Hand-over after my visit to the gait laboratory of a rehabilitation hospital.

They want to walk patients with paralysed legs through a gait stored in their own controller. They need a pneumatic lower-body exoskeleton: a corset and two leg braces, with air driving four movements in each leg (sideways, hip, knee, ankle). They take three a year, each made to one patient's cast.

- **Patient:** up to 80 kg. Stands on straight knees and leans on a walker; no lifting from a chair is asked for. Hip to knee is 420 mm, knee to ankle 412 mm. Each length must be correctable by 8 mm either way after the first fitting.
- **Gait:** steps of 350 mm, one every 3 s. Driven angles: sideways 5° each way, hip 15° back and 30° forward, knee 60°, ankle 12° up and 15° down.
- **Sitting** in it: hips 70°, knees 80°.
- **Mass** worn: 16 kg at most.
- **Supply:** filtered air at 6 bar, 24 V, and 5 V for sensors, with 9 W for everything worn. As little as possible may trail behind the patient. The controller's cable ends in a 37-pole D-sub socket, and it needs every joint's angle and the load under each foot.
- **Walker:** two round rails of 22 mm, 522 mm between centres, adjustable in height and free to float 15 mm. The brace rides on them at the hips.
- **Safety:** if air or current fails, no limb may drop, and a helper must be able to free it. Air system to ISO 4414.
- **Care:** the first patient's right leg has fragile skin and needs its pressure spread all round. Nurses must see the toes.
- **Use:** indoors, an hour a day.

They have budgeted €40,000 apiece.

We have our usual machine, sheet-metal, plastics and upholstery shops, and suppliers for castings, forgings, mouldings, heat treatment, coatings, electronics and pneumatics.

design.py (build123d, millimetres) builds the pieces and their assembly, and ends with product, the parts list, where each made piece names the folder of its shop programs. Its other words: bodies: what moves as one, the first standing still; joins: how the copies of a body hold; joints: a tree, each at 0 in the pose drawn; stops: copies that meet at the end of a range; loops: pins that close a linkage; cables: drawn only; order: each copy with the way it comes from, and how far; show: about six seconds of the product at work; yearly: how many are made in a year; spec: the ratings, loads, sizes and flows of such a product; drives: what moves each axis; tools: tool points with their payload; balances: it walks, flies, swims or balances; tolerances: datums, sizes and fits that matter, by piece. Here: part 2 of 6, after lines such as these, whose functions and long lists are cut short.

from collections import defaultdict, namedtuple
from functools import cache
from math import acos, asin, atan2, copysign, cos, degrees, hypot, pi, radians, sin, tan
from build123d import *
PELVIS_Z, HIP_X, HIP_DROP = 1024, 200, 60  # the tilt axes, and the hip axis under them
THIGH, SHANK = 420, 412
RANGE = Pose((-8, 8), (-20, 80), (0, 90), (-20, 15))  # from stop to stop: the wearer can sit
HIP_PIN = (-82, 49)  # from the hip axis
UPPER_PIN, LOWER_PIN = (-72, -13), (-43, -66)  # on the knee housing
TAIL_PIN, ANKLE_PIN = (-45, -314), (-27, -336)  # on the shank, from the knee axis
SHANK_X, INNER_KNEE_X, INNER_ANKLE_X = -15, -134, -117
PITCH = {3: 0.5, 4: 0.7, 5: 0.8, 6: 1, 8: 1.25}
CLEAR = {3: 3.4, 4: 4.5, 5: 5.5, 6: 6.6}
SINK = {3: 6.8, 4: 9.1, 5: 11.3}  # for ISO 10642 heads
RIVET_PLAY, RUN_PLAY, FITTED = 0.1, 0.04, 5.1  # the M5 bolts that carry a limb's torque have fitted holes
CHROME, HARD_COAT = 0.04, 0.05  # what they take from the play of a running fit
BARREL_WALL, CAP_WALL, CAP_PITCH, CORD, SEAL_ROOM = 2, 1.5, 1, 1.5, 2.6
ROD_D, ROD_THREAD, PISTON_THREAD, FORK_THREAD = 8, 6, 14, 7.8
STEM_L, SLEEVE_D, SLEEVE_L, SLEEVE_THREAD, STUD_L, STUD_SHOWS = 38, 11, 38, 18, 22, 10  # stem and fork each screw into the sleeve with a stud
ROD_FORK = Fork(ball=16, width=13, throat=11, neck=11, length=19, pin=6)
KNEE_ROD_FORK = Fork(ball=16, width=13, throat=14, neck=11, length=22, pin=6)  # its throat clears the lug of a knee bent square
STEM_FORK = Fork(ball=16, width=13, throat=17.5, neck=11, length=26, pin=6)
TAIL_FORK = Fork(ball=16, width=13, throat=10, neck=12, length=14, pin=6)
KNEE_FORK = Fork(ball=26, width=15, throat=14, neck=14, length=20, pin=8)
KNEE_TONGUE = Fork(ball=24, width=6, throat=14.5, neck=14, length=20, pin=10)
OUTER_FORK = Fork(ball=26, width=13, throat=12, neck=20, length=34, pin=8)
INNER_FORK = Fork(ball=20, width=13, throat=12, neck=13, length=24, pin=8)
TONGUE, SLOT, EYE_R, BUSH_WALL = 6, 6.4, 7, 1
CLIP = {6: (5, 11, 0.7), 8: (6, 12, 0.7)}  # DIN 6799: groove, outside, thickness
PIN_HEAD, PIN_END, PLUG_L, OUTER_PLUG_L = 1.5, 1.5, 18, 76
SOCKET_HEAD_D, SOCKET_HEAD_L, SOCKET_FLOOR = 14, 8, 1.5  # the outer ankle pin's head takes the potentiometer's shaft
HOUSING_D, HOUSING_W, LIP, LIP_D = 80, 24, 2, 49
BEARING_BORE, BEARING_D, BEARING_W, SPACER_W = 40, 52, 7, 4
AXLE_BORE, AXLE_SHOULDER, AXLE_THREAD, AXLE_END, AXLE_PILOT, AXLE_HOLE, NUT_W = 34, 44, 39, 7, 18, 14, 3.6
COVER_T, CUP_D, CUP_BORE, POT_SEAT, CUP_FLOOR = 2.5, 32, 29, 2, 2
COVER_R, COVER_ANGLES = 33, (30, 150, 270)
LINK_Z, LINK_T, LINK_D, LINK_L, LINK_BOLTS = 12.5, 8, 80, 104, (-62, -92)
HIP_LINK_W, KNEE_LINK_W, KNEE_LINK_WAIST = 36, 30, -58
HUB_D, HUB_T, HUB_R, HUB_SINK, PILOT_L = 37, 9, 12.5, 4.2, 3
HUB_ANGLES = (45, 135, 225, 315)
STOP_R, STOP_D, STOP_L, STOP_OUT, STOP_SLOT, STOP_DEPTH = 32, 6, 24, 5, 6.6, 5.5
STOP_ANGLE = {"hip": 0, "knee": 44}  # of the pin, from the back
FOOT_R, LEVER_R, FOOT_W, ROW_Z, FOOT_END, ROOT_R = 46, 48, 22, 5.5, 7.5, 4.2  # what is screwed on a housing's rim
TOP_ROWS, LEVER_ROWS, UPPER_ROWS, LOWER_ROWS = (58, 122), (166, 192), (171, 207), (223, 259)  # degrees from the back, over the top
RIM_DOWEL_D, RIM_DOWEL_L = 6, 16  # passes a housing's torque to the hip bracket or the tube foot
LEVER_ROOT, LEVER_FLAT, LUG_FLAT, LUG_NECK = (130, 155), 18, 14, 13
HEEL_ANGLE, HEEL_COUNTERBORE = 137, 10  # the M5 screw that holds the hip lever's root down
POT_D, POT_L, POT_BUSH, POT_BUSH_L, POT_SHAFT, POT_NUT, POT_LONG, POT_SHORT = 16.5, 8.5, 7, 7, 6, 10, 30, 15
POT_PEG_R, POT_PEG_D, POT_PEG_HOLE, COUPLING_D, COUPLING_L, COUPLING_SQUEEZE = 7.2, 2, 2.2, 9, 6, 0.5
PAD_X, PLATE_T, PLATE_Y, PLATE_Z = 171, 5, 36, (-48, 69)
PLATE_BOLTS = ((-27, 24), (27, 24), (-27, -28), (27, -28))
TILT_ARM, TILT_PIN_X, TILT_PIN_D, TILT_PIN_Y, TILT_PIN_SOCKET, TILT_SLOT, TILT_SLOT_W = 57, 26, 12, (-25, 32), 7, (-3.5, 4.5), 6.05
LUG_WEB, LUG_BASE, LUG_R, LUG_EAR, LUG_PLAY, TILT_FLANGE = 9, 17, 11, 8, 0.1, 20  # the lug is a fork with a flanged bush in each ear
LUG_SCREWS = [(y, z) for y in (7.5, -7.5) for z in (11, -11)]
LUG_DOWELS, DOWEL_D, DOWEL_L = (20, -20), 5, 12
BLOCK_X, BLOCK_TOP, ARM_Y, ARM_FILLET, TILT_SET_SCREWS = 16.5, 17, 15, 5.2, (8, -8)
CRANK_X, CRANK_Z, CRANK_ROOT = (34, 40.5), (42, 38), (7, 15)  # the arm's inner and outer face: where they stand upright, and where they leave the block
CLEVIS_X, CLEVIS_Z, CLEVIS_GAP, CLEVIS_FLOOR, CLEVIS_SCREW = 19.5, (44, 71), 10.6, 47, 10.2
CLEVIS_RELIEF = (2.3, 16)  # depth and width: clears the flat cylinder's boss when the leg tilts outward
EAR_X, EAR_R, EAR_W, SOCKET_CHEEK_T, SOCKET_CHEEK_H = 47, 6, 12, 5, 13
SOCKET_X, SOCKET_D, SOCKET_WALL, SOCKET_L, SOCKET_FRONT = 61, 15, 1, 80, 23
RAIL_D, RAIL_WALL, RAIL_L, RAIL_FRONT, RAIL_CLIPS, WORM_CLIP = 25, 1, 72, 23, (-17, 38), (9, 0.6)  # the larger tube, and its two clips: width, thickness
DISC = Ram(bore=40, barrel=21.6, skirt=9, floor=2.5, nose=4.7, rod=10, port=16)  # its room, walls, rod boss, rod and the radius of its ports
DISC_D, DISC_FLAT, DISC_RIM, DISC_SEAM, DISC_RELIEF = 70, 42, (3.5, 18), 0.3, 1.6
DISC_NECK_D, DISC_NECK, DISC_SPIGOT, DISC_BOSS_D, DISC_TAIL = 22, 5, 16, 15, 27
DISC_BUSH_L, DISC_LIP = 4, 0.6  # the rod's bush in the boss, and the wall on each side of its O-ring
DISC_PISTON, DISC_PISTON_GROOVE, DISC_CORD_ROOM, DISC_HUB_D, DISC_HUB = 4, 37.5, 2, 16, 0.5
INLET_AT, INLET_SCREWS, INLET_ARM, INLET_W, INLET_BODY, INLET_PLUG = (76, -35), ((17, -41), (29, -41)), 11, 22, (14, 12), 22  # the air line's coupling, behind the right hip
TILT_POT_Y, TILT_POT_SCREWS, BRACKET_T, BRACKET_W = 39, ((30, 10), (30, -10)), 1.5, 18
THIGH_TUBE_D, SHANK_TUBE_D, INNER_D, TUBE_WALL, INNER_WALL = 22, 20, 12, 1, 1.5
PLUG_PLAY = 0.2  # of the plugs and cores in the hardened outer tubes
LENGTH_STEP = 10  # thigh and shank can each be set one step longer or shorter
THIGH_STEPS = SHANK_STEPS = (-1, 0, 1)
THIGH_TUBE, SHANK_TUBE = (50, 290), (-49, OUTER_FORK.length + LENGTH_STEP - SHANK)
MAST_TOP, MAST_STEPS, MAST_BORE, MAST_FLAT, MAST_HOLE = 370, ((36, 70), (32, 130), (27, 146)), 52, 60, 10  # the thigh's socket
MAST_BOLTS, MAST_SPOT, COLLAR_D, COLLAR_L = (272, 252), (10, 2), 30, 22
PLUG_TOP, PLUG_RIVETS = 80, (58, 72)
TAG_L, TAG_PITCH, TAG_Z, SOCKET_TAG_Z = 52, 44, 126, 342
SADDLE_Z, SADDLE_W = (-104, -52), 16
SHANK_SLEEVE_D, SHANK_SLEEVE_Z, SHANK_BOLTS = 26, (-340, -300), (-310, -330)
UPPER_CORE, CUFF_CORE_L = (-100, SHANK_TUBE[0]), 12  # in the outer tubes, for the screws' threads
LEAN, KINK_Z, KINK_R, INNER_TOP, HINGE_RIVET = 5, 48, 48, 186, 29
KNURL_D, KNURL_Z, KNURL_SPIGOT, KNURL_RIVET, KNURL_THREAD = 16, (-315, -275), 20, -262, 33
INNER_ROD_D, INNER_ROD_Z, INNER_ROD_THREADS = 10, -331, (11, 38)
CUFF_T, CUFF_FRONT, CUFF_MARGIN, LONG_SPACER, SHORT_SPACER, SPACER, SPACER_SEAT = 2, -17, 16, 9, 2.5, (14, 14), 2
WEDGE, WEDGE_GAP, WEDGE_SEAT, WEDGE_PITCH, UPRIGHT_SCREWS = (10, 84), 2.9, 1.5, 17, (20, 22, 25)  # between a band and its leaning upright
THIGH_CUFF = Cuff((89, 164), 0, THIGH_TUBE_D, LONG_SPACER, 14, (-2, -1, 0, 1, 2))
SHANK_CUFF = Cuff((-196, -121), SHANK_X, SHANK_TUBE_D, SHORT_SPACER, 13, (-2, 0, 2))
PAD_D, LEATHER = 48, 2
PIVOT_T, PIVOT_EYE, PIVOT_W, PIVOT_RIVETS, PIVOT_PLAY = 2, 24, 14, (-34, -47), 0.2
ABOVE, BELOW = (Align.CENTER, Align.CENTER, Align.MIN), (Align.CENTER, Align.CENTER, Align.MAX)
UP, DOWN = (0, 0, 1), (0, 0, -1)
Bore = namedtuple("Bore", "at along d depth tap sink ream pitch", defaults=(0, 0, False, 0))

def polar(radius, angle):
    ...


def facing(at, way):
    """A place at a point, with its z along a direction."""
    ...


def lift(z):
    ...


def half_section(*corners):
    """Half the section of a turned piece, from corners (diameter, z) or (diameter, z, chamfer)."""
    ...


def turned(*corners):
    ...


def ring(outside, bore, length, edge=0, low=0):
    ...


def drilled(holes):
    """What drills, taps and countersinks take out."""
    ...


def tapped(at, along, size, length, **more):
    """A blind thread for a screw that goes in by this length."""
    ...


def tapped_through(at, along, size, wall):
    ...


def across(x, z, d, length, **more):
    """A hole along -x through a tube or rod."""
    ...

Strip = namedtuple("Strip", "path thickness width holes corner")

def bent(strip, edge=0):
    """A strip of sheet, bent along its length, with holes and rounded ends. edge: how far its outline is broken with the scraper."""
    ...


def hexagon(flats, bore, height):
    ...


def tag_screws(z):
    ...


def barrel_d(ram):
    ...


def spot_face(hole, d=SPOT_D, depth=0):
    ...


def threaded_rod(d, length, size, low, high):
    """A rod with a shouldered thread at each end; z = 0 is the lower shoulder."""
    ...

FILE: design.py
# ================================================================ forks and pins
# A fork's pin lies along x through the origin, its shank points down.
def fork_section(fork, *shank):
    """A ball on a neck; shank: the corners from the neck's end back to the axis."""
    r, neck = fork.ball / 2, fork.neck / 2
    root = -(r * r - neck * neck) ** 0.5
    with BuildSketch(Plane.YZ) as section:
        with BuildLine():
            ThreePointArc((0, r), (r, 0), (neck, root))
            Polyline((neck, root), (neck, 0.4 - fork.length), (neck - 0.4, -fork.length), *[(d / 2, z - fork.length) for d, z in shank], (0, r))
        make_face()
    return section.sketch


def nut_shank(fork, size):
    """Tapped through into the slot."""
    reach = fork.length - fork.throat + 2 * PITCH[size]
    return (size, 0), (size, reach), (size - PITCH[size], reach), (size - PITCH[size], reach + 2), (0, reach + 2 + 0.3 * (size - PITCH[size]))


def plug_shank(d, length):
    return (d, 0), (d, 0.6 - length), (d - 1.2, -length), (0, -length)


def stud_shank(length):
    """An M6 stud with a relief at its shoulder."""
    return (STUD_NECK, 0), (STUD_NECK, -STUD_RELIEF), (ROD_THREAD, -STUD_RELIEF), (ROD_THREAD, 0.7 - length), (STUD_NECK, -length), (0, -length)


STUD_NECK, STUD_RELIEF, STUDS = 4.6, 1.6, {TAIL_FORK: FORK_THREAD, STEM_FORK: STUD_L}
INNER_PLUG, CORE_D = plug_shank(INNER_D - 2 * INNER_WALL - 0.1, PLUG_L), SHANK_TUBE_D - 2 * TUBE_WALL - PLUG_PLAY
SHANKS = {**{fork: nut_shank(fork, ROD_THREAD) for fork in (ROD_FORK, KNEE_ROD_FORK)}, **{fork: stud_shank(length) for fork, length in STUDS.items()},
          INNER_FORK: nut_shank(INNER_FORK, 8), KNEE_FORK: INNER_PLUG, KNEE_TONGUE: INNER_PLUG, OUTER_FORK: plug_shank(CORE_D, OUTER_PLUG_L)}


def core_holes(bolts):
    return [tapped((CORE_D / 2, 0, z), (-1, 0, 0), 5, 11) for z in bolts]


def fork_holes(fork):
    holes = [across(fork.width / 2, 0, fork.pin, fork.width + 1, ream=True)]
    if fork in (KNEE_FORK, KNEE_TONGUE):
        holes.append(across(INNER_PLUG[0][0] / 2, -HINGE_RIVET, 3 + RIVET_PLAY, INNER_D))
    if fork is OUTER_FORK:
        holes += core_holes([-SHANK - z for z in SHANK_BOLTS])
    return holes


def fork_flats(fork):
    """How far the flats reach down from the pin."""
    return {KNEE_TONGUE: fork.throat, OUTER_FORK: PAD_D / 2 + 1}.get(fork, fork.ball / 2)


def make_fork(fork):
    with BuildPart() as piece:
        revolve(fork_section(fork, *SHANKS[fork]), Axis.Z)
        with Locations(*[(side * (fork.width + fork.ball) / 2, 0, -fork_flats(fork)) for side in (1, -1)]):
            Box(fork.ball, 2 * fork.ball, 2 * fork.ball, align=ABOVE, mode=Mode.SUBTRACT)
        if fork is not KNEE_TONGUE:
            with Locations((0, 0, -fork.throat)):
                Box(SLOT, 2 * fork.ball, 2 * fork.ball, align=ABOVE, mode=Mode.SUBTRACT)
        add(drilled(fork_holes(fork)), mode=Mode.SUBTRACT)
    return piece.part


def pin_shank(d, grip):
    """From the clip's end up to the head, which lies on z = 0."""
    groove, _, thickness = CLIP[d]
    d, near, far = d - RUN_PLAY, -grip - 0.1, -grip - 0.15 - thickness
    return (0, far - PIN_END), (d, far - PIN_END, 0.4), (d, far), (groove, far), (groove, near), (d, near)


def make_pin(d, grip):
    return turned(*pin_shank(d, grip), (d - RUN_PLAY, 0), (d + 3, 0), (d + 3, PIN_HEAD, 0.4), (0, PIN_HEAD))


PAD_GRIP, ANKLE_SEAT = OUTER_FORK.width + LEATHER, 3
ANKLE_GRIP = PAD_GRIP + PIVOT_PLAY + PIVOT_T


def make_ankle_pin():
    """Pressed into the fork's outer cheek, so that it turns the potentiometer."""
    d = OUTER_FORK.pin
    return turned(*pin_shank(d, ANKLE_GRIP), (d - RUN_PLAY, -ANKLE_SEAT - 0.4), (d + 0.03, -ANKLE_SEAT), (d + 0.03, 0), (SOCKET_HEAD_D, 0),
                  (SOCKET_HEAD_D, SOCKET_HEAD_L, 0.4), (COUPLING_D, SOCKET_HEAD_L, 0.4), (COUPLING_D, SOCKET_FLOOR), (0, SOCKET_FLOOR))


# ================================================================ hip and knee joints
# In side view: x backward, y up, z outward along the axis.
HALF_W = HOUSING_W / 2
BEARING_Z = (HALF_W - LIP - BEARING_W, HALF_W - LIP - 2 * BEARING_W - SPACER_W)


def rim_places(rows, radius):
    return [facing((*polar(radius, angle), z), (*polar(1, angle), 0)) for angle in rows for z in (ROW_Z, -ROW_Z)]


def rim_holes(rows, radius):
    """For countersunk M4 screws, in a foot on the rim."""
    return [Bore((*polar(radius, a), z), (*polar(-1, a), 0), CLEAR[4], radius - HOUSING_D / 2 + 1, sink=SINK[4]) for a in rows for z in (ROW_Z, -ROW_Z)]


def rim_dowel_hole(at, along, press=0):
    return Bore(at, along, RIM_DOWEL_D - press, RIM_DOWEL_L / 2 + 1.5, ream=True)


def housing_holes(rows):
    rim = [tapped((*polar(HOUSING_D / 2, a), z), (*polar(-1, a), 0), 4, 8) for a in rows for z in (ROW_Z, -ROW_Z)]
    cover = [tapped((*polar(COVER_R, a), -HALF_W), UP, 3, 8 - COVER_T) for a in COVER_ANGLES]
    heel = [tapped((*polar(HOUSING_D / 2, HEEL_ANGLE), 0), (*polar(-1, HEEL_ANGLE), 0), 5, 8)] if rows is HIP_ROWS else []
    stop = polar(STOP_R, STOP_ANGLE["hip" if rows is HIP_ROWS else "knee"])
    dowel = rim_dowel_hole((0, HOUSING_D / 2, 0), (0, -1, 0), 0.02)
    return [*rim, *heel, dowel, *cover, Bore((*stop, HALF_W), DOWN, STOP_D - 0.02, HOUSING_W + 2, ream=True)]


HIP_ROWS, KNEE_ROWS = TOP_ROWS + LEVER_ROWS, TOP_ROWS + UPPER_ROWS + LOWER_ROWS


def make_housing(rows):
    """Both bearings are pressed in from the inner side, up to the lip."""
    seat = BEARING_D - 0.02
    with BuildPart() as housing:
        revolve(half_section((seat, -HALF_W, 0.5), (HOUSING_D, -HALF_W, 0.5), (HOUSING_D, HALF_W, 0.5), (LIP_D, HALF_W, 0.3), (LIP_D, HALF_W - LIP),
                             (seat, HALF_W - LIP)), Axis.Z)
        add(drilled(housing_holes(rows)), mode=Mode.SUBTRACT)
    return housing.part


def make_bearing_spacer():
    return ring(BEARING_D - 0.2, LIP_D - 1, SPACER_W, 0.3)


def make_inner_spacer():
    """Lets the nut clamp both inner rings without loading the balls."""
    return ring(AXLE_SHOULDER, BEARING_BORE + 0.1, SPACER_W, 0.3)


AXLE_HOLES = [tapped_through((*polar(HUB_R, a), LINK_Z), DOWN, 4, AXLE_END) for a in HUB_ANGLES]
AXLE_TIP = BEARING_Z[1] - NUT_W


def make_axle():
    """Hollow for the potentiometer; its pilot centres the link plate."""
    journal, run_out, pilot = BEARING_BORE + 0.01, BEARING_Z[1] + 2.2, AXLE_PILOT - 0.03
    with BuildPart() as axle:
        revolve(half_section((AXLE_BORE, AXLE_TIP, 0.3), (AXLE_THREAD, AXLE_TIP, 0.6), (AXLE_THREAD, run_out), (journal, run_out + 0.5), (journal, HALF_W - LIP),
                             (AXLE_SHOULDER, HALF_W - LIP), (AXLE_SHOULDER, LINK_Z, 0.3), (pilot, LINK_Z), (pilot, LINK_Z + PILOT_L, 0.5), (AXLE_HOLE, LINK_Z + PILOT_L),
                             (AXLE_HOLE, LINK_Z - AXLE_END), (AXLE_BORE, LINK_Z - AXLE_END)), Axis.Z)
        add(drilled(AXLE_HOLES), mode=Mode.SUBTRACT)
    return axle.part


NUT_D, NUT_NOTCH = 46.5, (4, 1.5)


def axle_nut_section():
    return half_section((AXLE_THREAD, 0), (NUT_D, 0, 0.3), (NUT_D, NUT_W, 1.1), (AXLE_THREAD, NUT_W))


def make_axle_nut():
    with BuildPart() as nut:
        revolve(axle_nut_section(), Axis.Z)
        Box(2 * NUT_D, *NUT_NOTCH, align=ABOVE, mode=Mode.SUBTRACT)
    return nut.part


COVER_Z = -HALF_W - COVER_T
COVER_HOLES = [Bore((*polar(COVER_R, a), COVER_Z), UP, CLEAR[3], COVER_T + 1, sink=SINK[3]) for a in COVER_ANGLES]


COVER_PEG_HOLE = Bore((0, POT_PEG_R, POT_SEAT + CUP_FLOOR), DOWN, POT_PEG_HOLE, CUP_FLOOR + 1)
COVER_SPIGOT_D, COVER_SPIGOT_BORE = BEARING_D - 0.05, LIP_D - 1


def make_housing_cover():
    """Its spigot centres it in the bearings' seat and clamps the outer rings; its cup reaches into the axle and carries the potentiometer."""
    top, face = POT_SEAT + CUP_FLOOR, BEARING_Z[1]
    with BuildPart() as cover:
        revolve(half_section((CUP_BORE, COVER_Z, 0.5), (HOUSING_D - 1, COVER_Z, 0.5), (HOUSING_D - 1, -HALF_W), (COVER_SPIGOT_D, -HALF_W), (COVER_SPIGOT_D, face, 0.4),
                             (COVER_SPIGOT_BORE, face), (COVER_SPIGOT_BORE, -HALF_W), (CUP_D, -HALF_W), (CUP_D, top, 0.5), (POT_BUSH + 0.1, top),
                             (POT_BUSH + 0.1, POT_SEAT), (CUP_BORE, POT_SEAT)), Axis.Z)
        add(drilled([*COVER_HOLES, COVER_PEG_HOLE]), mode=Mode.SUBTRACT)
    return cover.part


HUB_HOLES = [Bore((*polar(HUB_R, a), HUB_T), DOWN, CLEAR[4], HUB_T + 1) for a in HUB_ANGLES]
HUB_COUNTERBORE, HUB_BORE = 8, POT_SHAFT + 1


def make_hub_cap():
    """Its pilot centres it in the link plate; its coupling takes the potentiometer's shaft along."""
    pilot, seat = AXLE_PILOT - 0.03, HUB_T - COUPLING_L
    with BuildPart() as hub:
        revolve(half_section((HUB_BORE, -PILOT_L, 0.3), (pilot, -PILOT_L, 0.5), (pilot, 0), (HUB_D, 0, 0.3), (HUB_D, HUB_T, 1.2), (COUPLING_D, HUB_T, 0.4),
                             (COUPLING_D, seat), (HUB_BORE, seat)), Axis.Z)
        add(drilled(HUB_HOLES), mode=Mode.SUBTRACT)
        with Locations(*[(*polar(HUB_R, a), HUB_T) for a in HUB_ANGLES]):
            Cylinder(HUB_COUNTERBORE / 2, HUB_SINK, align=BELOW, mode=Mode.SUBTRACT)
    return hub.part


def eye_tangent(pin, point, side, radius=EYE_R):
    """Where a straight flank from the point meets the eye round the pin."""
    dx, dy = point[0] - pin[0], point[1] - pin[1]
    x, y = polar(radius, degrees(atan2(dy, dx) + side * acos(radius / hypot(dx, dy))))
    return pin[0] + x, pin[1] + y


LINK_HOLES = [*[Bore((*polar(HUB_R, a), 0), UP, CLEAR[4], LINK_T + 1) for a in HUB_ANGLES],
              *[Bore((0, y, 0), UP, FITTED, LINK_T + 1) for y in LINK_BOLTS], Bore((0, 0, 0), UP, AXLE_PILOT, LINK_T + 1, ream=True)]
Link = namedtuple("Link", "swing flank")  # the hip's plate tapers all the way, because it bears the leg's sideways moment alone
HIP_LINK = Link([STOP_ANGLE["hip"] + end for end in RANGE.hip], (eye_tangent((0, 0), (HIP_LINK_W / 2, -LINK_L), 1, LINK_D / 2), (HIP_LINK_W / 2, -LINK_L)))
KNEE_LINK = Link([STOP_ANGLE["knee"] - end for end in reversed(RANGE.knee)], (polar(LINK_D / 2, -32), (KNEE_LINK_W / 2, KNEE_LINK_WAIST), (KNEE_LINK_W / 2, -LINK_L)))


def link_outline(link):
    with BuildSketch() as outline:
        Circle(LINK_D / 2)
        Polygon(*[(-x, y) for x, y in link.flank], *reversed(link.flank), align=None)
        fillet(vertices().filter_by_position(Axis.Y, -LINK_L - 1, KNEE_LINK_WAIST + 1), 10)
    return outline.sketch


def stop_grooves(link):
    """One for a left leg and one for a right one."""
    (first, last), play = link.swing, degrees((STOP_SLOT - STOP_D) / 2 / STOP_R)
    with BuildSketch() as grooves:
        for start in (first, 180 - last):
            SlotArc(CenterArc((0, 0), STOP_R, start + play, last - first - 2 * play, mode=Mode.PRIVATE), STOP_SLOT)
    return grooves.sketch


def make_link_plate(link):
    """Hangs a limb on an axle. The stop pin meets the ends of a groove in its inner face, where no finger reaches it"""
    with BuildPart() as piece:
        extrude(link_outline(link), LINK_T, dir=UP)
        extrude(stop_grooves(link), STOP_DEPTH, dir=UP, mode=Mode.SUBTRACT)
        add(drilled(LINK_HOLES), mode=Mode.SUBTRACT)
    return piece.part


def rim_foot(first, last, radius):
    """The outline of a foot that lies on a housing's rim."""
    with BuildSketch() as foot:
        with BuildLine():
            inner, outer = (CenterArc((0, 0), r, first, last - first) for r in (HOUSING_D / 2, radius))
            Line(inner @ 0, outer @ 0)
            Line(inner @ 1, outer @ 1)
        make_face()
    return foot.sketch


Lug = namedtuple("Lug", "pin rows foot root radius flat")


def knee_lug(pin, rows):
    middle, half = sum(rows) / 2, degrees(LUG_NECK / 2 / FOOT_R)
    return Lug(pin, rows, (rows[0] - FOOT_END, rows[1] + FOOT_END), (middle - half, middle + half), FOOT_R, LUG_FLAT)


HIP_LEVER = Lug(HIP_PIN, LEVER_ROWS, (LEVER_ROOT[0], LEVER_ROWS[1] + FOOT_END), LEVER_ROOT, LEVER_R, LEVER_FLAT)
UPPER_LUG, LOWER_LUG = knee_lug(UPPER_PIN, UPPER_ROWS), knee_lug(LOWER_PIN, LOWER_ROWS)


def lug_taper(lug):
    """The direction of the pin, and how far along it the flanks begin and end to slope."""
    return degrees(atan2(lug.pin[1], lug.pin[0])), lug.radius + 0.5, hypot(*lug.pin) - lug.flat


def wedge(heading, start, end, thick):
    """Seen edgewise: thick up to start, a tongue from end on."""
    flank = [(-100, thick / 2), (start, thick / 2), (end, TONGUE / 2), (200, TONGUE / 2)]
    with BuildSketch(Plane.XZ.rotated((0, 0, heading))) as outline:
        Polygon(*[(x, -z) for x, z in flank], *reversed(flank), align=None)
    return outline.sketch


def eye_hole(pin, top=TONGUE / 2):
    return Bore((*pin, top), DOWN, ROD_FORK.pin + 2 * BUSH_WALL, TONGUE + 2, ream=True)


def make_lug(lug):
    """A foot on the rim, and an arm that tapers to a bushed eye."""
    roots = [polar(lug.radius, angle) for angle in lug.root]
    flanks = [eye_tangent(lug.pin, root, side) for root, side in zip(roots, (1, -1))]
    with BuildPart() as piece:
        with BuildSketch() as outline:
            add(rim_foot(*lug.foot, lug.radius))
            Polygon(roots[0], flanks[0], flanks[1], roots[1], align=None)
            with Locations(lug.pin):
                Circle(EYE_R)
            fillet([vertices().sort_by_distance(root)[0] for root, angle in zip(roots, lug.root) if angle not in lug.foot], ROOT_R)
        extrude(amount=HOUSING_W, both=True)
        extrude(wedge(*lug_taper(lug), FOOT_W), 100, both=True, mode=Mode.INTERSECT)
        add(drilled([*rim_holes(lug.rows, lug.radius), eye_hole(lug.pin)]), mode=Mode.SUBTRACT)
    return piece.part


HEEL_SEAT = facing((*polar(LEVER_R, HEEL_ANGLE), 0), (*polar(1, HEEL_ANGLE), 0))
HEEL_HOLE = Bore((*polar(LEVER_R, HEEL_ANGLE), 0), (*polar(-1, HEEL_ANGLE), 0), CLEAR[5], LEVER_R - HOUSING_D / 2 + 1)


def make_hip_lever():
    """Screws below its root and one through it hold it against push and pull."""
    with BuildPart() as lever:
        add(make_lug(HIP_LEVER))
        with Locations(HEEL_SEAT):
            Cylinder(HEEL_COUNTERBORE / 2, LEVER_R, align=ABOVE, mode=Mode.SUBTRACT)
        add(drilled([HEEL_HOLE]), mode=Mode.SUBTRACT)
    return lever.part


TOP_FOOT = (TOP_ROWS[0] - FOOT_END, TOP_ROWS[1] + FOOT_END)
PLUG_BORE = THIGH_TUBE_D - 2 * TUBE_WALL - PLUG_PLAY
TUBE_FOOT_HOLES = [*rim_holes(TOP_ROWS, FOOT_R), rim_dowel_hole((0, HOUSING_D / 2, 0), (0, 1, 0)),
                   *[Bore((0, y, PLUG_BORE / 2), DOWN, 4 + RIVET_PLAY, THIGH_TUBE_D) for y in PLUG_RIVETS]]


def make_tube_foot():
    """Sits on the knee housing and plugs into the thigh tube."""
    with BuildPart() as foot:
        with BuildSketch():
            add(rim_foot(*TOP_FOOT, FOOT_R))
            with Locations((0, THIGH_TUBE[0])):
                Rectangle(THIGH_TUBE_D + 2, 8, align=(Align.CENTER, Align.MAX))
            fillet(vertices().filter_by(lambda v: abs(v.X) < THIGH_TUBE_D and HOUSING_D / 2 < v.Y < FOOT_R), ROOT_R)
        extrude(amount=FOOT_W / 2, both=True)
        with BuildSketch(Plane.ZX.offset(THIGH_TUBE[0])):
            Circle(PLUG_BORE / 2)
        extrude(amount=PLUG_TOP - THIGH_TUBE[0])
        add(drilled(TUBE_FOOT_HOLES), mode=Mode.SUBTRACT)
    return foot.part


# ================================================================ tilt joint
# The bracket: its origin is on the tilt axis, x outward.
CLEVIS_MIDDLE = sum(CLEVIS_Z) / 2
CLEVIS_SCREWS = [(y * CLEVIS_SCREW, CLEVIS_MIDDLE + z * CLEVIS_SCREW) for y in (1, -1) for z in (1, -1)]
BRACKET_HOLES = [
    *[Bore((z, polar(FOOT_R, a)[0], polar(FOOT_R, a)[1] - HIP_DROP), (0, *polar(-1, a)), CLEAR[4], 7, sink=SINK[4]) for a in TOP_ROWS for z in (ROW_Z, -ROW_Z)],
    rim_dowel_hole((0, 0, HOUSING_D / 2 - HIP_DROP), UP),
    *[tapped_through((BLOCK_X, y, 0), (-1, 0, 0), 4, BLOCK_X - TILT_PIN_D / 2) for y in TILT_SET_SCREWS],
    *[Bore((CRANK_X[1], y, z), (-1, 0, 0), CLEAR[3], CRANK_X[1] - CRANK_X[0] + 1) for y, z in CLEVIS_SCREWS]]
BRACKET_BORES = [Bore((0, ARM_Y, 0), (0, -1, 0), TILT_PIN_D, 2 * ARM_Y + 2, ream=True), Bore((EAR_X, EAR_W / 2, TILT_ARM), (0, -1, 0), 4 + RIVET_PLAY, EAR_W + 2)]


def make_hip_bracket():
    """A block that rocks with the tilt pin, a foot for the hip housing, and a cranked plate with an ear for the walker's socket."""
    foot, seat, bevel = FOOT_W / 2, HOUSING_D / 2 - HIP_DROP, BLOCK_X - FOOT_W / 2
    (inner, outer), top = CRANK_X, CLEVIS_Z[1]
    hollows = [(foot, seat), (BLOCK_X, CRANK_ROOT[1]), (inner, CRANK_Z[0]), (CRANK_ROOT[0], BLOCK_TOP)]
    with BuildPart() as bracket:
        with BuildSketch(Plane.XZ):
            Polygon((-foot, -40), (foot, -40), hollows[0], (BLOCK_X, seat + bevel), hollows[1], (outer, CRANK_Z[1]), (outer, top), (inner, top), *hollows[2:],
                    (-foot, BLOCK_TOP), align=None)
            fillet([vertices().sort_by_distance(corner)[0] for corner in hollows], ARM_FILLET)
        extrude(amount=40, both=True)
        with BuildSketch(Plane.YZ):
            with Locations((0, -HIP_DROP)):
                add(rim_foot(*TOP_FOOT, FOOT_R))
            with Locations((0, seat - 4)):
                Rectangle(2 * ARM_Y, 2 * TILT_ARM, align=(Align.CENTER, Align.MIN))
            with Locations((0, -HIP_DROP)):
                Circle(HOUSING_D / 2, mode=Mode.SUBTRACT)
            fillet(vertices().filter_by(lambda v: abs(abs(v.X) - ARM_Y) < 0.01 and v.Y < 0), ROOT_R)
        extrude(amount=2 * SOCKET_X, both=True, mode=Mode.INTERSECT)
        extrude(ear_outline(), EAR_W / 2, both=True)
        add(drilled(BRACKET_HOLES + BRACKET_BORES), mode=Mode.SUBTRACT)
    return bracket.part


def ear_outline():
    """The ear on the cranked plate, with the radii that the cutter leaves at its root."""
    face, reach = CRANK_X[1], EAR_R + ARM_FILLET
    with BuildSketch(Plane.XZ) as ear:
        with Locations((face - 1, TILT_ARM)):
            Rectangle(ARM_FILLET + 1, 2 * reach, align=(Align.MIN, Align.CENTER))
        with Locations(*[(face + ARM_FILLET, TILT_ARM + side * reach) for side in (1, -1)]):
            Circle(ARM_FILLET, mode=Mode.SUBTRACT)
        with Locations((face + ARM_FILLET, TILT_ARM)):
            Rectangle(EAR_X - face - ARM_FILLET, 2 * EAR_R, align=(Align.MIN, Align.CENTER))
        with Locations((EAR_X, TILT_ARM)):
            Circle(EAR_R)
    return ear.sketch


CLEVIS_HOLES = [tapped((CRANK_X[0], y, z), (-1, 0, 0), 3, 12 - CRANK_X[1] + CRANK_X[0]) for y, z in CLEVIS_SCREWS]


def make_clevis():
    """The flat cylinder's rod ends between its cheeks, and the rod's pin rides in their slots."""
    with BuildPart() as clevis:
        with BuildSketch(Plane.YZ.offset(CLEVIS_X)):
            with Locations((0, CLEVIS_MIDDLE)):
                Rectangle(2 * ARM_Y, CLEVIS_Z[1] - CLEVIS_Z[0])
            with Locations((0, CLEVIS_FLOOR)):
                RectangleRounded(CLEVIS_GAP, CLEVIS_Z[1], ROOT_R, align=(Align.CENTER, Align.MIN), mode=Mode.SUBTRACT)
        extrude(amount=CRANK_X[0] - CLEVIS_X)
        with Locations((CLEVIS_X, 0, CLEVIS_MIDDLE)):
            Box(*CLEVIS_RELIEF, CLEVIS_Z[1], align=(Align.MIN, Align.CENTER, Align.CENTER), mode=Mode.SUBTRACT)
        with BuildSketch(Plane.XZ):
            with Locations((TILT_PIN_X, TILT_ARM + sum(TILT_SLOT) / 2)):
                SlotCenterToCenter(TILT_SLOT[1] - TILT_SLOT[0], TILT_SLOT_W, rotation=90)
        extrude(amount=ARM_Y, both=True, mode=Mode.SUBTRACT)
        add(drilled(CLEVIS_HOLES), mode=Mode.SUBTRACT)
    return clevis.part


SOCKET_CHEEK_HOLE = Bore((0, 0, SOCKET_CHEEK_T), DOWN, 4 + RIVET_PLAY, SOCKET_CHEEK_T + 1)


def make_socket_cheek():
    """Two are welded to the walker's socket and riveted to the bracket's ear; their square ends stand on the cranked plate. The rivet is at the origin."""
    with BuildPart() as cheek:
        with BuildSketch():
            with Locations((CRANK_X[1] - EAR_X, 0)):
                Rectangle(SOCKET_X - CRANK_X[1] - SOCKET_D / 3, SOCKET_CHEEK_H, align=(Align.MIN, Align.CENTER))
            with Locations((SOCKET_X - EAR_X, 0)):
                Circle(SOCKET_D / 2, mode=Mode.SUBTRACT)
        extrude(amount=SOCKET_CHEEK_T)
        add(drilled([SOCKET_CHEEK_HOLE]), mode=Mode.SUBTRACT)
    return cheek.part


def tube(d, wall, low, high, holes=()):
    with BuildPart() as piece:
        with BuildSketch(Plane.XY.offset(low)):
            Circle(d / 2)
            Circle(d / 2 - wall, mode=Mode.SUBTRACT)
        extrude(amount=high - low)
        if holes:
            add(drilled(holes), mode=Mode.SUBTRACT)
    return piece.part


def make_walker_socket():
    return tube(SOCKET_D, SOCKET_WALL, 0, SOCKET_L)


def make_walker_tube():
    """Slides on the walker's rail; two clips hold it under the socket."""
    return tube(RAIL_D, RAIL_WALL, 0, RAIL_L)


RAIL_DROP = (SOCKET_D + RAIL_D) / 2


def make_worm_clip():
    """Drawn tight round both tubes; the socket is at the origin, y is up and x outward."""
    width, thickness = WORM_CLIP
    with BuildPart() as clip:
        with BuildSketch():
            for grow, mode in ((thickness, Mode.ADD), (0, Mode.SUBTRACT)):
                small, large, lean = SOCKET_D / 2 + grow, RAIL_D / 2 + grow, degrees(asin((RAIL_D - SOCKET_D) / 2 / RAIL_DROP))
                with BuildLine():
                    top, bottom = CenterArc((0, 0), small, lean, 180 - 2 * lean), CenterArc((0, -RAIL_DROP), large, 180 - lean, 180 + 2 * lean)
                    Line(top @ 1, bottom @ 0)
                    Line(bottom @ 1, top @ 0)
                make_face(mode=mode)
        extrude(amount=width / 2, both=True)
        with Locations(facing((RAIL_D / 2 + 4.1, -RAIL_DROP, 0), (0, 1, 0))):
            add(turned((0, -7), (8, -7, 1), (8, 7, 1), (5, 7), (5, 9), (0, 9)))
            add(lift(9) * hexagon(7, 2, 5))
        with Locations((RAIL_D / 2 + thickness / 2, -RAIL_DROP, 0)):
            Box(3, 10, width - 2, align=(Align.MIN, Align.CENTER, Align.CENTER))
    return clip.part


TILT_PIN_L = TILT_PIN_Y[1] - TILT_PIN_Y[0]


def make_tilt_pin():
    """Its rear end takes a potentiometer's coupling."""
    d, floor = TILT_PIN_D - RUN_PLAY, TILT_PIN_L - TILT_PIN_SOCKET
    return turned((0, 0), (d, 0, 0.6), (d, TILT_PIN_L, 0.4), (COUPLING_D, TILT_PIN_L, 0.4), (COUPLING_D, floor), (0, floor))


# The lug: x outward, y up, z along the pin.
LUG_REACH, LUG_GAP = HIP_X - PAD_X - PLATE_T, 2 * (ARM_Y + LUG_PLAY + BUSH_WALL)
LUG_W = LUG_GAP + 2 * LUG_EAR
TILT_LUG_HOLES = [*[tapped_through((-LUG_REACH, z, y), (1, 0, 0), 5, LUG_WEB) for y, z in LUG_SCREWS],
                  *[Bore((-LUG_REACH, 0, y), (1, 0, 0), DOWEL_D - 0.02, DOWEL_L - PLATE_T + 1.5, ream=True) for y in LUG_DOWELS]]
TILT_LUG_BORE = Bore((0, 0, LUG_W / 2), DOWN, TILT_PIN_D + 2 * BUSH_WALL, LUG_W + 2, ream=True)


def make_tilt_lug():
    """Its ears stand 40 mm apart for the hip drive's torque, which two dowels pass on to the side plate."""
    with BuildPart() as lug:
        with BuildSketch():
            Circle(LUG_R)
            with Locations((-LUG_REACH, 0)):
                Rectangle(LUG_REACH, 2 * LUG_R, align=(Align.MIN, Align.CENTER))
                Rectangle(LUG_WEB, 2 * LUG_BASE, align=(Align.MIN, Align.CENTER))
            fillet([vertices().sort_by_distance((LUG_WEB - LUG_REACH, side * LUG_R))[0] for side in (1, -1)], ARM_FILLET)
        extrude(amount=LUG_W / 2, both=True)
        add(drilled([*TILT_LUG_HOLES, TILT_LUG_BORE]), mode=Mode.SUBTRACT)
        with Locations((LUG_WEB - LUG_REACH, 0, 0)):
            Box(2 * LUG_REACH, 2 * LUG_REACH, LUG_GAP, align=(Align.MIN, Align.CENTER, Align.CENTER), mode=Mode.SUBTRACT)
    return lug.part

SIDE_PLATE_HOLES = [*[Bore((y, z, 0), UP, CLEAR[5], PLATE_T + 1, sink=SINK[5]) for y, z in LUG_SCREWS],
                    *[Bore((y, 0, 0), UP, DOWEL_D, PLATE_T + 2, ream=True) for y in LUG_DOWELS],
                    *[tapped_through((side * y, z, 0), UP, 3, PLATE_T) for y, z in TILT_POT_SCREWS + INLET_SCREWS for side in (1, -1)],
                    Bore((0, TILT_ARM, 0), UP, DISC_SPIGOT, PLATE_T + 3.5 * CAP_PITCH, PLATE_T + 2 * CAP_PITCH, pitch=CAP_PITCH)]


def make_side_plate():
    """In side view, on the corset's pad."""
    with BuildPart() as piece:
        with BuildSketch():
            with Locations((0, sum(PLATE_Z) / 2)):
                RectangleRounded(2 * PLATE_Y, PLATE_Z[1] - PLATE_Z[0], 8)
            with Locations(*PLATE_BOLTS):
                Circle(CLEAR[6] / 2, mode=Mode.SUBTRACT)
        extrude(amount=PLATE_T)
        add(drilled(SIDE_PLATE_HOLES), mode=Mode.SUBTRACT)
    return piece.part


# The flat cylinder: z = 0 is the lid's floor, on which the body stands. Like the other caps, both are run home and marked before their ports are cut.
DISC_ROD, DISC_ROOM = DISC.rod, DISC.barrel
DISC_FACES = (-DISC.floor, DISC_ROOM + DISC.floor)  # each has a port
DISC_GROOVE, DISC_TOP, DISC_FOOT = DISC_ROD + 2.4, DISC_FACES[1] + DISC.nose, DISC_FACES[0] - DISC_NECK
DISC_SHOULDER = DISC.skirt + DISC_SEAM
DISC_LID_HOLES, DISC_BODY_HOLES = ([tapped_through((0, DISC.port, z), way, 3, DISC.floor)] for z, way in zip(DISC_FACES, (UP, DOWN)))


def rod_gland(z, bore=DISC_ROD):
    """A bore with an O-ring's groove round z, from above."""
    return (bore, z + 1), (DISC_GROOVE, z + 1), (DISC_GROOVE, z - 1), (bore, z - 1)


DISC_SEALS = (-4, DISC_ROOM + DISC_LIP + DISC_CORD_ROOM / 2)
DISC_ROD_HOLE, DISC_BUSH_D, DISC_BUSH_Z = DISC_ROD + 0.2, DISC_ROD + 2 * BUSH_WALL, DISC_TOP - DISC_BUSH_L


def make_tilt_lid():
    """The capsule's inner half; its neck is screwed into the side plate."""
    d, face, end, relief = barrel_d(DISC), DISC_FACES[0], DISC_FOOT - PLATE_T, DISC_SPIGOT - 1.4 * CAP_PITCH
    with BuildPart() as lid:
        revolve(half_section((DISC_ROD, end, 0.3), (DISC_SPIGOT, end, 0.6), (DISC_SPIGOT, DISC_FOOT - DISC_RELIEF), (relief, DISC_FOOT - DISC_RELIEF), (relief, DISC_FOOT),
                             (DISC_NECK_D, DISC_FOOT, 0.3), (DISC_NECK_D, face), (DISC_FLAT, face), (DISC_D, DISC_RIM[0]), (DISC_D, DISC.skirt, 0.5), (d, DISC.skirt),
                             (d, SEAL_ROOM), (d + 0.2, SEAL_ROOM), (d + 0.2, 0), (DISC_ROD, 0, 0.3), *rod_gland(DISC_SEALS[0])), Axis.Z)
        add(drilled(DISC_LID_HOLES), mode=Mode.SUBTRACT)
    return lid.part


def make_tilt_body():
    """The capsule's outer half, with the bore. It screws into the lid, on an O-ring; a bush in its boss takes the clevis's side thrust on the rod."""
    d, face, run_out = barrel_d(DISC), DISC_FACES[1], DISC_SHOULDER - DISC_RELIEF
    nose, relief = d - 2.2, d - 1.4 * CAP_PITCH
    with BuildPart() as body:
        revolve(half_section((DISC.bore, 0, 0.3), (nose, 0, 0.3), (nose, SEAL_ROOM), (d, SEAL_ROOM, 0.6), (d, run_out), (relief, run_out), (relief, DISC_SHOULDER),
                             (DISC_D, DISC_SHOULDER, 0.5), (DISC_D, DISC_RIM[1]), (DISC_FLAT, face), (DISC_BOSS_D, face), (DISC_BOSS_D, DISC_TOP, 0.5), (DISC_BUSH_D, DISC_TOP, 0.3),
                             (DISC_BUSH_D, DISC_BUSH_Z), (DISC_ROD_HOLE, DISC_BUSH_Z), *rod_gland(DISC_SEALS[1], DISC_ROD_HOLE), (DISC_ROD_HOLE, DISC_ROOM, 0.2),
                             (DISC.bore, DISC_ROOM)), Axis.Z)
        add(drilled(DISC_BODY_HOLES), mode=Mode.SUBTRACT)
    return body.part


DISC_PIN = TILT_PIN_X + LUG_REACH + DISC_FOOT - DISC_ROOM / 2  # from the piston's middle
TILT_PISTON_HOLES = [across(DISC_ROD / 2, DISC_PIN, ROD_FORK.pin, DISC_ROD + 1, ream=True)]


def tilt_piston_section():
    rod, d, half, tail = DISC_ROD - RUN_PLAY - HARD_COAT, DISC.bore - 0.2, DISC_PISTON / 2, -DISC_PISTON / 2 - DISC_TAIL
    groove = [(size, side * DISC_CORD_ROOM / 2) for size, side in ((d, -1), (DISC_PISTON_GROOVE, -1), (DISC_PISTON_GROOVE, 1), (d, 1))]
    face = [(d, half, 0.3), (DISC_HUB_D, half), (DISC_HUB_D, half + DISC_HUB), (rod, half + DISC_HUB)]
    back = [(size, -z, *edge) for size, z, *edge in reversed(face)]
    return half_section((0, tail), (rod, tail, 0.8), *back, *groove, *face, (rod, DISC_PIN + 6, 0.8), (0, DISC_PIN + 6))


def make_tilt_piston():
    """One piece with its rod, which runs in both body and lid. Its hubs end the tilt, and leave the ports open."""
    with BuildPart() as piston:
        revolve(tilt_piston_section(), Axis.Z)
        add(drilled(TILT_PISTON_HOLES), mode=Mode.SUBTRACT)
    return piston.part


def pot_holes(straight, along):
    """In a bracket, for a potentiometer's bush and its peg."""
    return (straight, along, 0, POT_BUSH + 0.3), (straight, along - POT_PEG_R, 0, POT_PEG_HOLE)


INLET_TAB = Strip((INLET_ARM + 3, (90, BRACKET_T), INLET_W - 1), BRACKET_T, INLET_W, ((2, INLET_W / 2 - 1, 0, 8.4),), 3)
INLET_HOLES = [(INLET_AT[1] - z, y - INLET_AT[0]) for y, z in INLET_SCREWS]


def inlet_arm():
    with BuildSketch() as arm:
        with Locations((0, INLET_HOLES[0][1] - INLET_ARM / 2)):
            RectangleRounded(INLET_ARM, INLET_ARM / 2 - INLET_HOLES[0][1], 3, align=Align.MIN)
        with Locations(*INLET_HOLES):
            Circle(CLEAR[3] / 2, mode=Mode.SUBTRACT)
    return arm.sketch


def make_inlet_bracket():
    """An arm from the right side plate, and a tab folded under for the coupling. x runs down, y backward, z inward."""
    with BuildPart() as bracket:
        add(bent(INLET_TAB))
        extrude(inlet_arm(), BRACKET_T, dir=UP)
    return bracket.part


def make_inlet_coupling():
    """It hangs on its stud at z = 0; the air line plugs on from below, and a hose leaves along x."""
    (flats, height), tip = INLET_BODY, -INLET_BODY[1] - INLET_PLUG
    with BuildPart() as coupling:
        add(lift(-height) * hexagon(flats, 4, height))
        revolve(half_section((0, 7), (8, 7, 0.7), (8, -height), (11, -height), (11, tip + 12, 1), (6.5, tip + 12), (6.5, tip + 9), (8, tip + 9), (8, tip + 6), (6, tip + 5),
                             (6, tip, 0.5), (4, tip), (4, -3), (0, -3)), Axis.Z)
        with Locations(facing((0, 0, -height / 2), (1, 0, 0))):
            add(turned((0, 3), (7, 3), (7, flats - 3), (10, flats - 3), (10, flats + 6, 1), (0, flats + 6)))
            Cylinder(2, flats + 6, align=ABOVE, mode=Mode.SUBTRACT)
    return coupling.part


TILT_POT_FOOT, TILT_POT_AXIS = TILT_POT_SCREWS[0][0] - 4.5, LUG_REACH - 2 * BRACKET_T
TILT_POT_BRACKET = Strip((TILT_POT_Y - TILT_POT_FOOT - BRACKET_T, (90, BRACKET_T), TILT_POT_AXIS + 10), BRACKET_T, BRACKET_W + 11,
                         (*[(0, y - TILT_POT_FOOT, z, CLEAR[3]) for y, z in TILT_POT_SCREWS], *pot_holes(2, TILT_POT_AXIS)), 3)


# ================================================================ thigh and shank
# Heights from the knee axis, x outward.
def settings(bolts, steps, way):
    """The row of holes in a tube that slides past two bolts; way: where the bolts go along it as the limb gets longer."""
    return sorted({z + way * step * LENGTH_STEP for z in bolts for step in steps})


def tag_holes(x, half, z):
    """On the front and on the back, because the piece is turned round for the other leg."""
    return [tapped((x, side * half, height), (0, -side, 0), 3, 4) for side in (1, -1) for height in tag_screws(z)]


SOCKET_TAG_HOLES = tag_holes(0, MAST_STEPS[0][0] / 2, SOCKET_TAG_Z)


def mast_holes():
    d = MAST_STEPS[1][0]
    return [*[tapped_through((LINK_Z, 0, THIGH + y), (-1, 0, 0), 5, LINK_Z - MAST_HOLE / 2 + 1) for y in LINK_BOLTS],
            *[hole for z in MAST_BOLTS for hole in (across(d / 2, z, FITTED, d / 2), tapped_through((-d / 2, 0, z), (1, 0, 0), 5, (d - THIGH_TUBE_D) / 2))]]


def mast_section():
    flank, bore, end = [], THIGH_TUBE_D + 0.1, MAST_TOP - MAST_STEPS[-1][1]
    for (d, length), (_, before) in zip(MAST_STEPS, ((0, 0), *MAST_STEPS)):
        flank += [(d, MAST_TOP - before) if before else (d, MAST_TOP, 1), (d, MAST_TOP - length, 0.8)]
    return half_section((MAST_HOLE, MAST_TOP, 1), *flank, (bore, end, 0.6), (bore, MAST_TOP - MAST_BORE), (MAST_HOLE, MAST_TOP - MAST_BORE + 3.6))


def make_thigh_socket():
    """The thigh tube goes into it as far as the wearer's length asks; two bolts hold it, and its collar marks the setting."""
    with BuildPart() as socket:
        revolve(mast_section(), Axis.Z)
        with Locations((LINK_Z, 0, MAST_TOP - MAST_FLAT)):
            Box(20, 40, 2 * MAST_FLAT, align=(Align.MIN, Align.CENTER, Align.MIN), mode=Mode.SUBTRACT)
        add(drilled(mast_holes() + SOCKET_TAG_HOLES) + [spot_face(hole, *MAST_SPOT) for hole in mast_holes() if not hole.tap], mode=Mode.SUBTRACT)
    return socket.part


COLLAR_HOLES = [tapped_through((0, COLLAR_D / 2, COLLAR_L / 2), (0, -1, 0), 4, (COLLAR_D - THIGH_TUBE_D) / 2)]


def make_thigh_collar():
    with BuildPart() as collar:
        revolve(half_section((THIGH_TUBE_D + 0.1, 0, 0.5), (COLLAR_D, 0, 1.5), (COLLAR_D, COLLAR_L, 1.5), (THIGH_TUBE_D + 0.1, COLLAR_L, 0.5)), Axis.Z)
        add(drilled(COLLAR_HOLES), mode=Mode.SUBTRACT)
    return collar.part


def cuff_holes(cuff):
    """In the outer tube's inner wall."""
    return [Bore((-cuff.tube_d / 2, 0, z), (1, 0, 0), CLEAR[4], TUBE_WALL + 2) for z in cuff.screws]


THIGH_TUBE_HOLES = [*[across(THIGH_TUBE_D / 2, z, 4 + RIVET_PLAY, THIGH_TUBE_D) for z in PLUG_RIVETS], *cuff_holes(THIGH_CUFF),
                    *[across(THIGH_TUBE_D / 2, z, FITTED, THIGH_TUBE_D) for z in settings(MAST_BOLTS, THIGH_STEPS, 1)],
                    *[across(THIGH_TUBE_D / 2, z, 2.3, TUBE_WALL + 1) for z in tag_screws(TAG_Z)]]
SHANK_TUBE_HOLES = [*cuff_holes(SHANK_CUFF), *[across(SHANK_TUBE_D / 2, z, FITTED, TUBE_WALL + 1) for z in (*LINK_BOLTS, *settings(SHANK_BOLTS, SHANK_STEPS, -1))]]


def make_thigh_tube():
    return tube(THIGH_TUBE_D, TUBE_WALL, *THIGH_TUBE, THIGH_TUBE_HOLES)


def make_shank_tube():
    return tube(SHANK_TUBE_D, TUBE_WALL, *reversed(SHANK_TUBE), SHANK_TUBE_HOLES)


Core = namedtuple("Core", "d heights holes")


def cuff_core(d):
    return Core(d, (-CUFF_CORE_L / 2, CUFF_CORE_L / 2), [tapped((-d / 2, 0, 0), (1, 0, 0), 4, 8)])


CORES = {"Upper core": Core(CORE_D, UPPER_CORE, [tapped_through((CORE_D / 2, 0, z), (-1, 0, 0), 5, CORE_D) for z in LINK_BOLTS]),
         "Thigh core": cuff_core(PLUG_BORE), "Shank core": cuff_core(CORE_D)}


def make_core(core):
    """Takes the screws' threads, so that they don't crush the tube and no nut faces the wearer's leg"""
    low, high = core.heights
    with BuildPart() as piece:
        revolve(half_section((0, low), (core.d, low, 0.6), (core.d, high, 0.6), (0, high)), Axis.Z)
        add(drilled(core.holes), mode=Mode.SUBTRACT)
    return piece.part


SADDLE_TAGS = (3.5, SADDLE_W / 2, sum(SADDLE_Z) / 2)
SADDLE_HOLES = [*[across(LINK_Z, z, FITTED, LINK_Z - SHANK_X - SHANK_TUBE_D / 2) for z in LINK_BOLTS], *tag_holes(*SADDLE_TAGS)]


def make_saddle():
    """Between the knee's link plate and the shank tube; its front carries a tag strip."""
    with BuildPart() as saddle:
        with BuildSketch(Plane.XY.offset(SADDLE_Z[0])):
            with Locations((LINK_Z, 0)):
                Rectangle(LINK_Z - SHANK_X - 7, SADDLE_W, align=(Align.MAX, Align.CENTER))
            with Locations((SHANK_X, 0)):
                Circle(SHANK_TUBE_D / 2, mode=Mode.SUBTRACT)
        extrude(amount=SADDLE_Z[1] - SADDLE_Z[0])
        add(drilled(SADDLE_HOLES), mode=Mode.SUBTRACT)
    return saddle.part


SLEEVE_FLAT = -SHANK_X - TONGUE / 2
SHANK_SLEEVE_HOLES = [across(SLEEVE_FLAT, z, FITTED, 3) for z in SHANK_BOLTS]


def shank_sleeve_section():
    bore, (low, high) = SHANK_TUBE_D + 0.1, SHANK_SLEEVE_Z
    return half_section((bore, low, 0.4), (SHANK_SLEEVE_D, low, 0.6), (SHANK_SLEEVE_D, high, 0.6), (bore, high, 0.4))


def make_shank_sleeve():
    with BuildPart() as sleeve:
        revolve(shank_sleeve_section(), Axis.Z)
        with Locations((SLEEVE_FLAT, 0, sum(SHANK_SLEEVE_Z) / 2)):
            Box(10, 40, 60, align=(Align.MIN, Align.CENTER, Align.CENTER), mode=Mode.SUBTRACT)
        add(drilled(SHANK_SLEEVE_HOLES), mode=Mode.SUBTRACT)
    return sleeve.part


SHANK_LUG_HOLES = [eye_hole(TAIL_PIN), eye_hole(ANKLE_PIN), *[Bore((0, z, TONGUE / 2), DOWN, FITTED, TONGUE + 1) for z in SHANK_BOLTS]]


def make_shank_lug():
    """In side view: eyes for the knee cylinder's tail and the ankle cylinder's rod."""
    with BuildPart() as lug:
        with BuildSketch():
            with BuildLine():
                Polyline(TAIL_PIN, ANKLE_PIN, (0, SHANK_BOLTS[1]), (0, SHANK_BOLTS[0]), close=True)
            make_face()
            offset(amount=EYE_R)
        extrude(amount=TONGUE / 2, both=True)
        add(drilled(SHANK_LUG_HOLES), mode=Mode.SUBTRACT)
    return lug.part


SECOND_KINK = -KINK_Z - (INNER_ANKLE_X - INNER_KNEE_X) / tan(radians(LEAN))


def inner_x(z):
    """The inner uprights' centre line."""
    return INNER_KNEE_X - copysign(max(abs(max(z, SECOND_KINK)) - KINK_Z, 0), z) * tan(radians(LEAN))


THIGH_UPRIGHT, SHANK_UPRIGHT = (KNEE_FORK.length, KINK_Z, INNER_TOP), (-KNEE_TONGUE.length, -KINK_Z, SECOND_KINK, KNURL_Z[1])


def row_heights(cuff):
    return [sum(cuff.screws) / 2 + k * WEDGE_PITCH for k in cuff.row]


def upright_holes(heights):
    """For the rivets of its ends; the band's screws are tapped through both walls."""
    rivets, cuff = ((HINGE_RIVET,), THIGH_CUFF) if heights is THIGH_UPRIGHT else ((-HINGE_RIVET, KNURL_RIVET), SHANK_CUFF)
    return [*[across(inner_x(z) + INNER_D / 2, z, 3 + RIVET_PLAY, INNER_D + 0.5) for z in rivets],
            *[tapped_through((inner_x(z) + INNER_D / 2, 0, z), (-1, 0, 0), 3, INNER_D) for z in row_heights(cuff)]]


def make_upright(heights):
    with BuildPart() as upright:
        with BuildLine(Plane.XZ) as line:
            FilletPolyline(*[(inner_x(z), z) for z in heights], radius=KINK_R)
        with BuildSketch(Plane.XY.offset(heights[0])):
            with Locations((INNER_KNEE_X, 0)):
                Circle(INNER_D / 2)
                Circle(INNER_D / 2 - INNER_WALL, mode=Mode.SUBTRACT)
        sweep(path=line.wire())
        add(drilled(upright_holes(heights)), mode=Mode.SUBTRACT)
    return upright.part


KNURL_HOLES = [across(INNER_PLUG[0][0] / 2, KNURL_RIVET, 3 + RIVET_PLAY, INNER_D)]


def make_knurled_sleeve():
    """Riveted into the upright by its spigot; the inner rod screws into it to the wearer's length."""
    (low, high), spigot, core = KNURL_Z, INNER_PLUG[0][0], 8 - PITCH[8]
    thread, floor = low + KNURL_THREAD, low + KNURL_THREAD + 2
    with BuildPart() as sleeve:
        revolve(half_section((8, low), (KNURL_D, low, 0.8), (KNURL_D, high, 0.8), (spigot, high), (spigot, high + KNURL_SPIGOT, 0.6), (0, high + KNURL_SPIGOT),
                             (0, floor + 0.3 * core), (core, floor), (core, thread), (8, thread)), Axis.Z)
        add(drilled(KNURL_HOLES), mode=Mode.SUBTRACT)
    return sleeve.part


INNER_ROD_L = SHANK + INNER_ROD_Z - INNER_FORK.length


def make_inner_rod():
    """A thin nut locks it where its fork is in line with the ankle's axis."""
    return threaded_rod(INNER_ROD_D, INNER_ROD_L, 8, *INNER_ROD_THREADS)


# ---------------------------------------------------------------- cuffs
# Bands, shells and sandals are made to the cast of one wearer, whose paralysed legs are thin.
LEAN_GAP = 0.3  # a cap nut meets a leaning upright at its rim
WEDGE_MIDDLE = WEDGE_GAP + (THIGH_CUFF.screws[1] - THIGH_CUFF.screws[0]) / 2 * tan(radians(LEAN))


def spacer_hole(length):
    return Bore((0, 0, 0), (1, 0, 0), CLEAR[4], length + 2)


def make_spacer(cuff):
    """Flat against the band at x = 0, and hollow against the outer tube"""
    with BuildPart() as spacer:
        with BuildSketch():
            Rectangle(cuff.spacer + SPACER_SEAT, SPACER[0], align=(Align.MIN, Align.CENTER))
            with Locations((cuff.spacer + cuff.tube_d / 2, 0)):
                Circle(cuff.tube_d / 2, mode=Mode.SUBTRACT)
        extrude(amount=SPACER[1] / 2, both=True)
        add(drilled([spacer_hole(cuff.spacer)]), mode=Mode.SUBTRACT)
    return spacer.part


def wedge_seat(y):
    """The height of the wedge's hollow over the band."""
    return WEDGE_MIDDLE + y * tan(radians(LEAN))


WEDGE_HOLES = [Bore((0, k * WEDGE_PITCH, 0), UP, CLEAR[3], wedge_seat(k * WEDGE_PITCH) + 1) for k in THIGH_CUFF.row]


def make_wedge():
    """Flat against the band at z = 0, with y up the leg; the upright lies in its hollow from end to end."""
    width, length = WEDGE
    with BuildPart() as piece:
        with BuildSketch(Plane.YZ):
            Polygon((-length / 2, 0), (length / 2, 0), *[(y, wedge_seat(y) + WEDGE_SEAT) for y in (length / 2, -length / 2)], align=None)
        extrude(amount=width / 2, both=True)
        with Locations(Location((0, 0, WEDGE_MIDDLE + INNER_D / 2 / cos(radians(LEAN))), (LEAN - 90, 0, 0))):
            Cylinder(INNER_D / 2, 2 * length, mode=Mode.SUBTRACT)
        add(drilled(WEDGE_HOLES), mode=Mode.SUBTRACT)
    return piece.part


def cuff_faces(cuff):
    """x of the band's outer and inner leg, on their outsides."""
    return cuff.tube_x - cuff.tube_d / 2 - cuff.spacer, inner_x(cuff.screws[0]) + INNER_D / 2 / cos(radians(LEAN)) + WEDGE_GAP


def cuff_middle(cuff):
    return sum(cuff_faces(cuff)) / 2
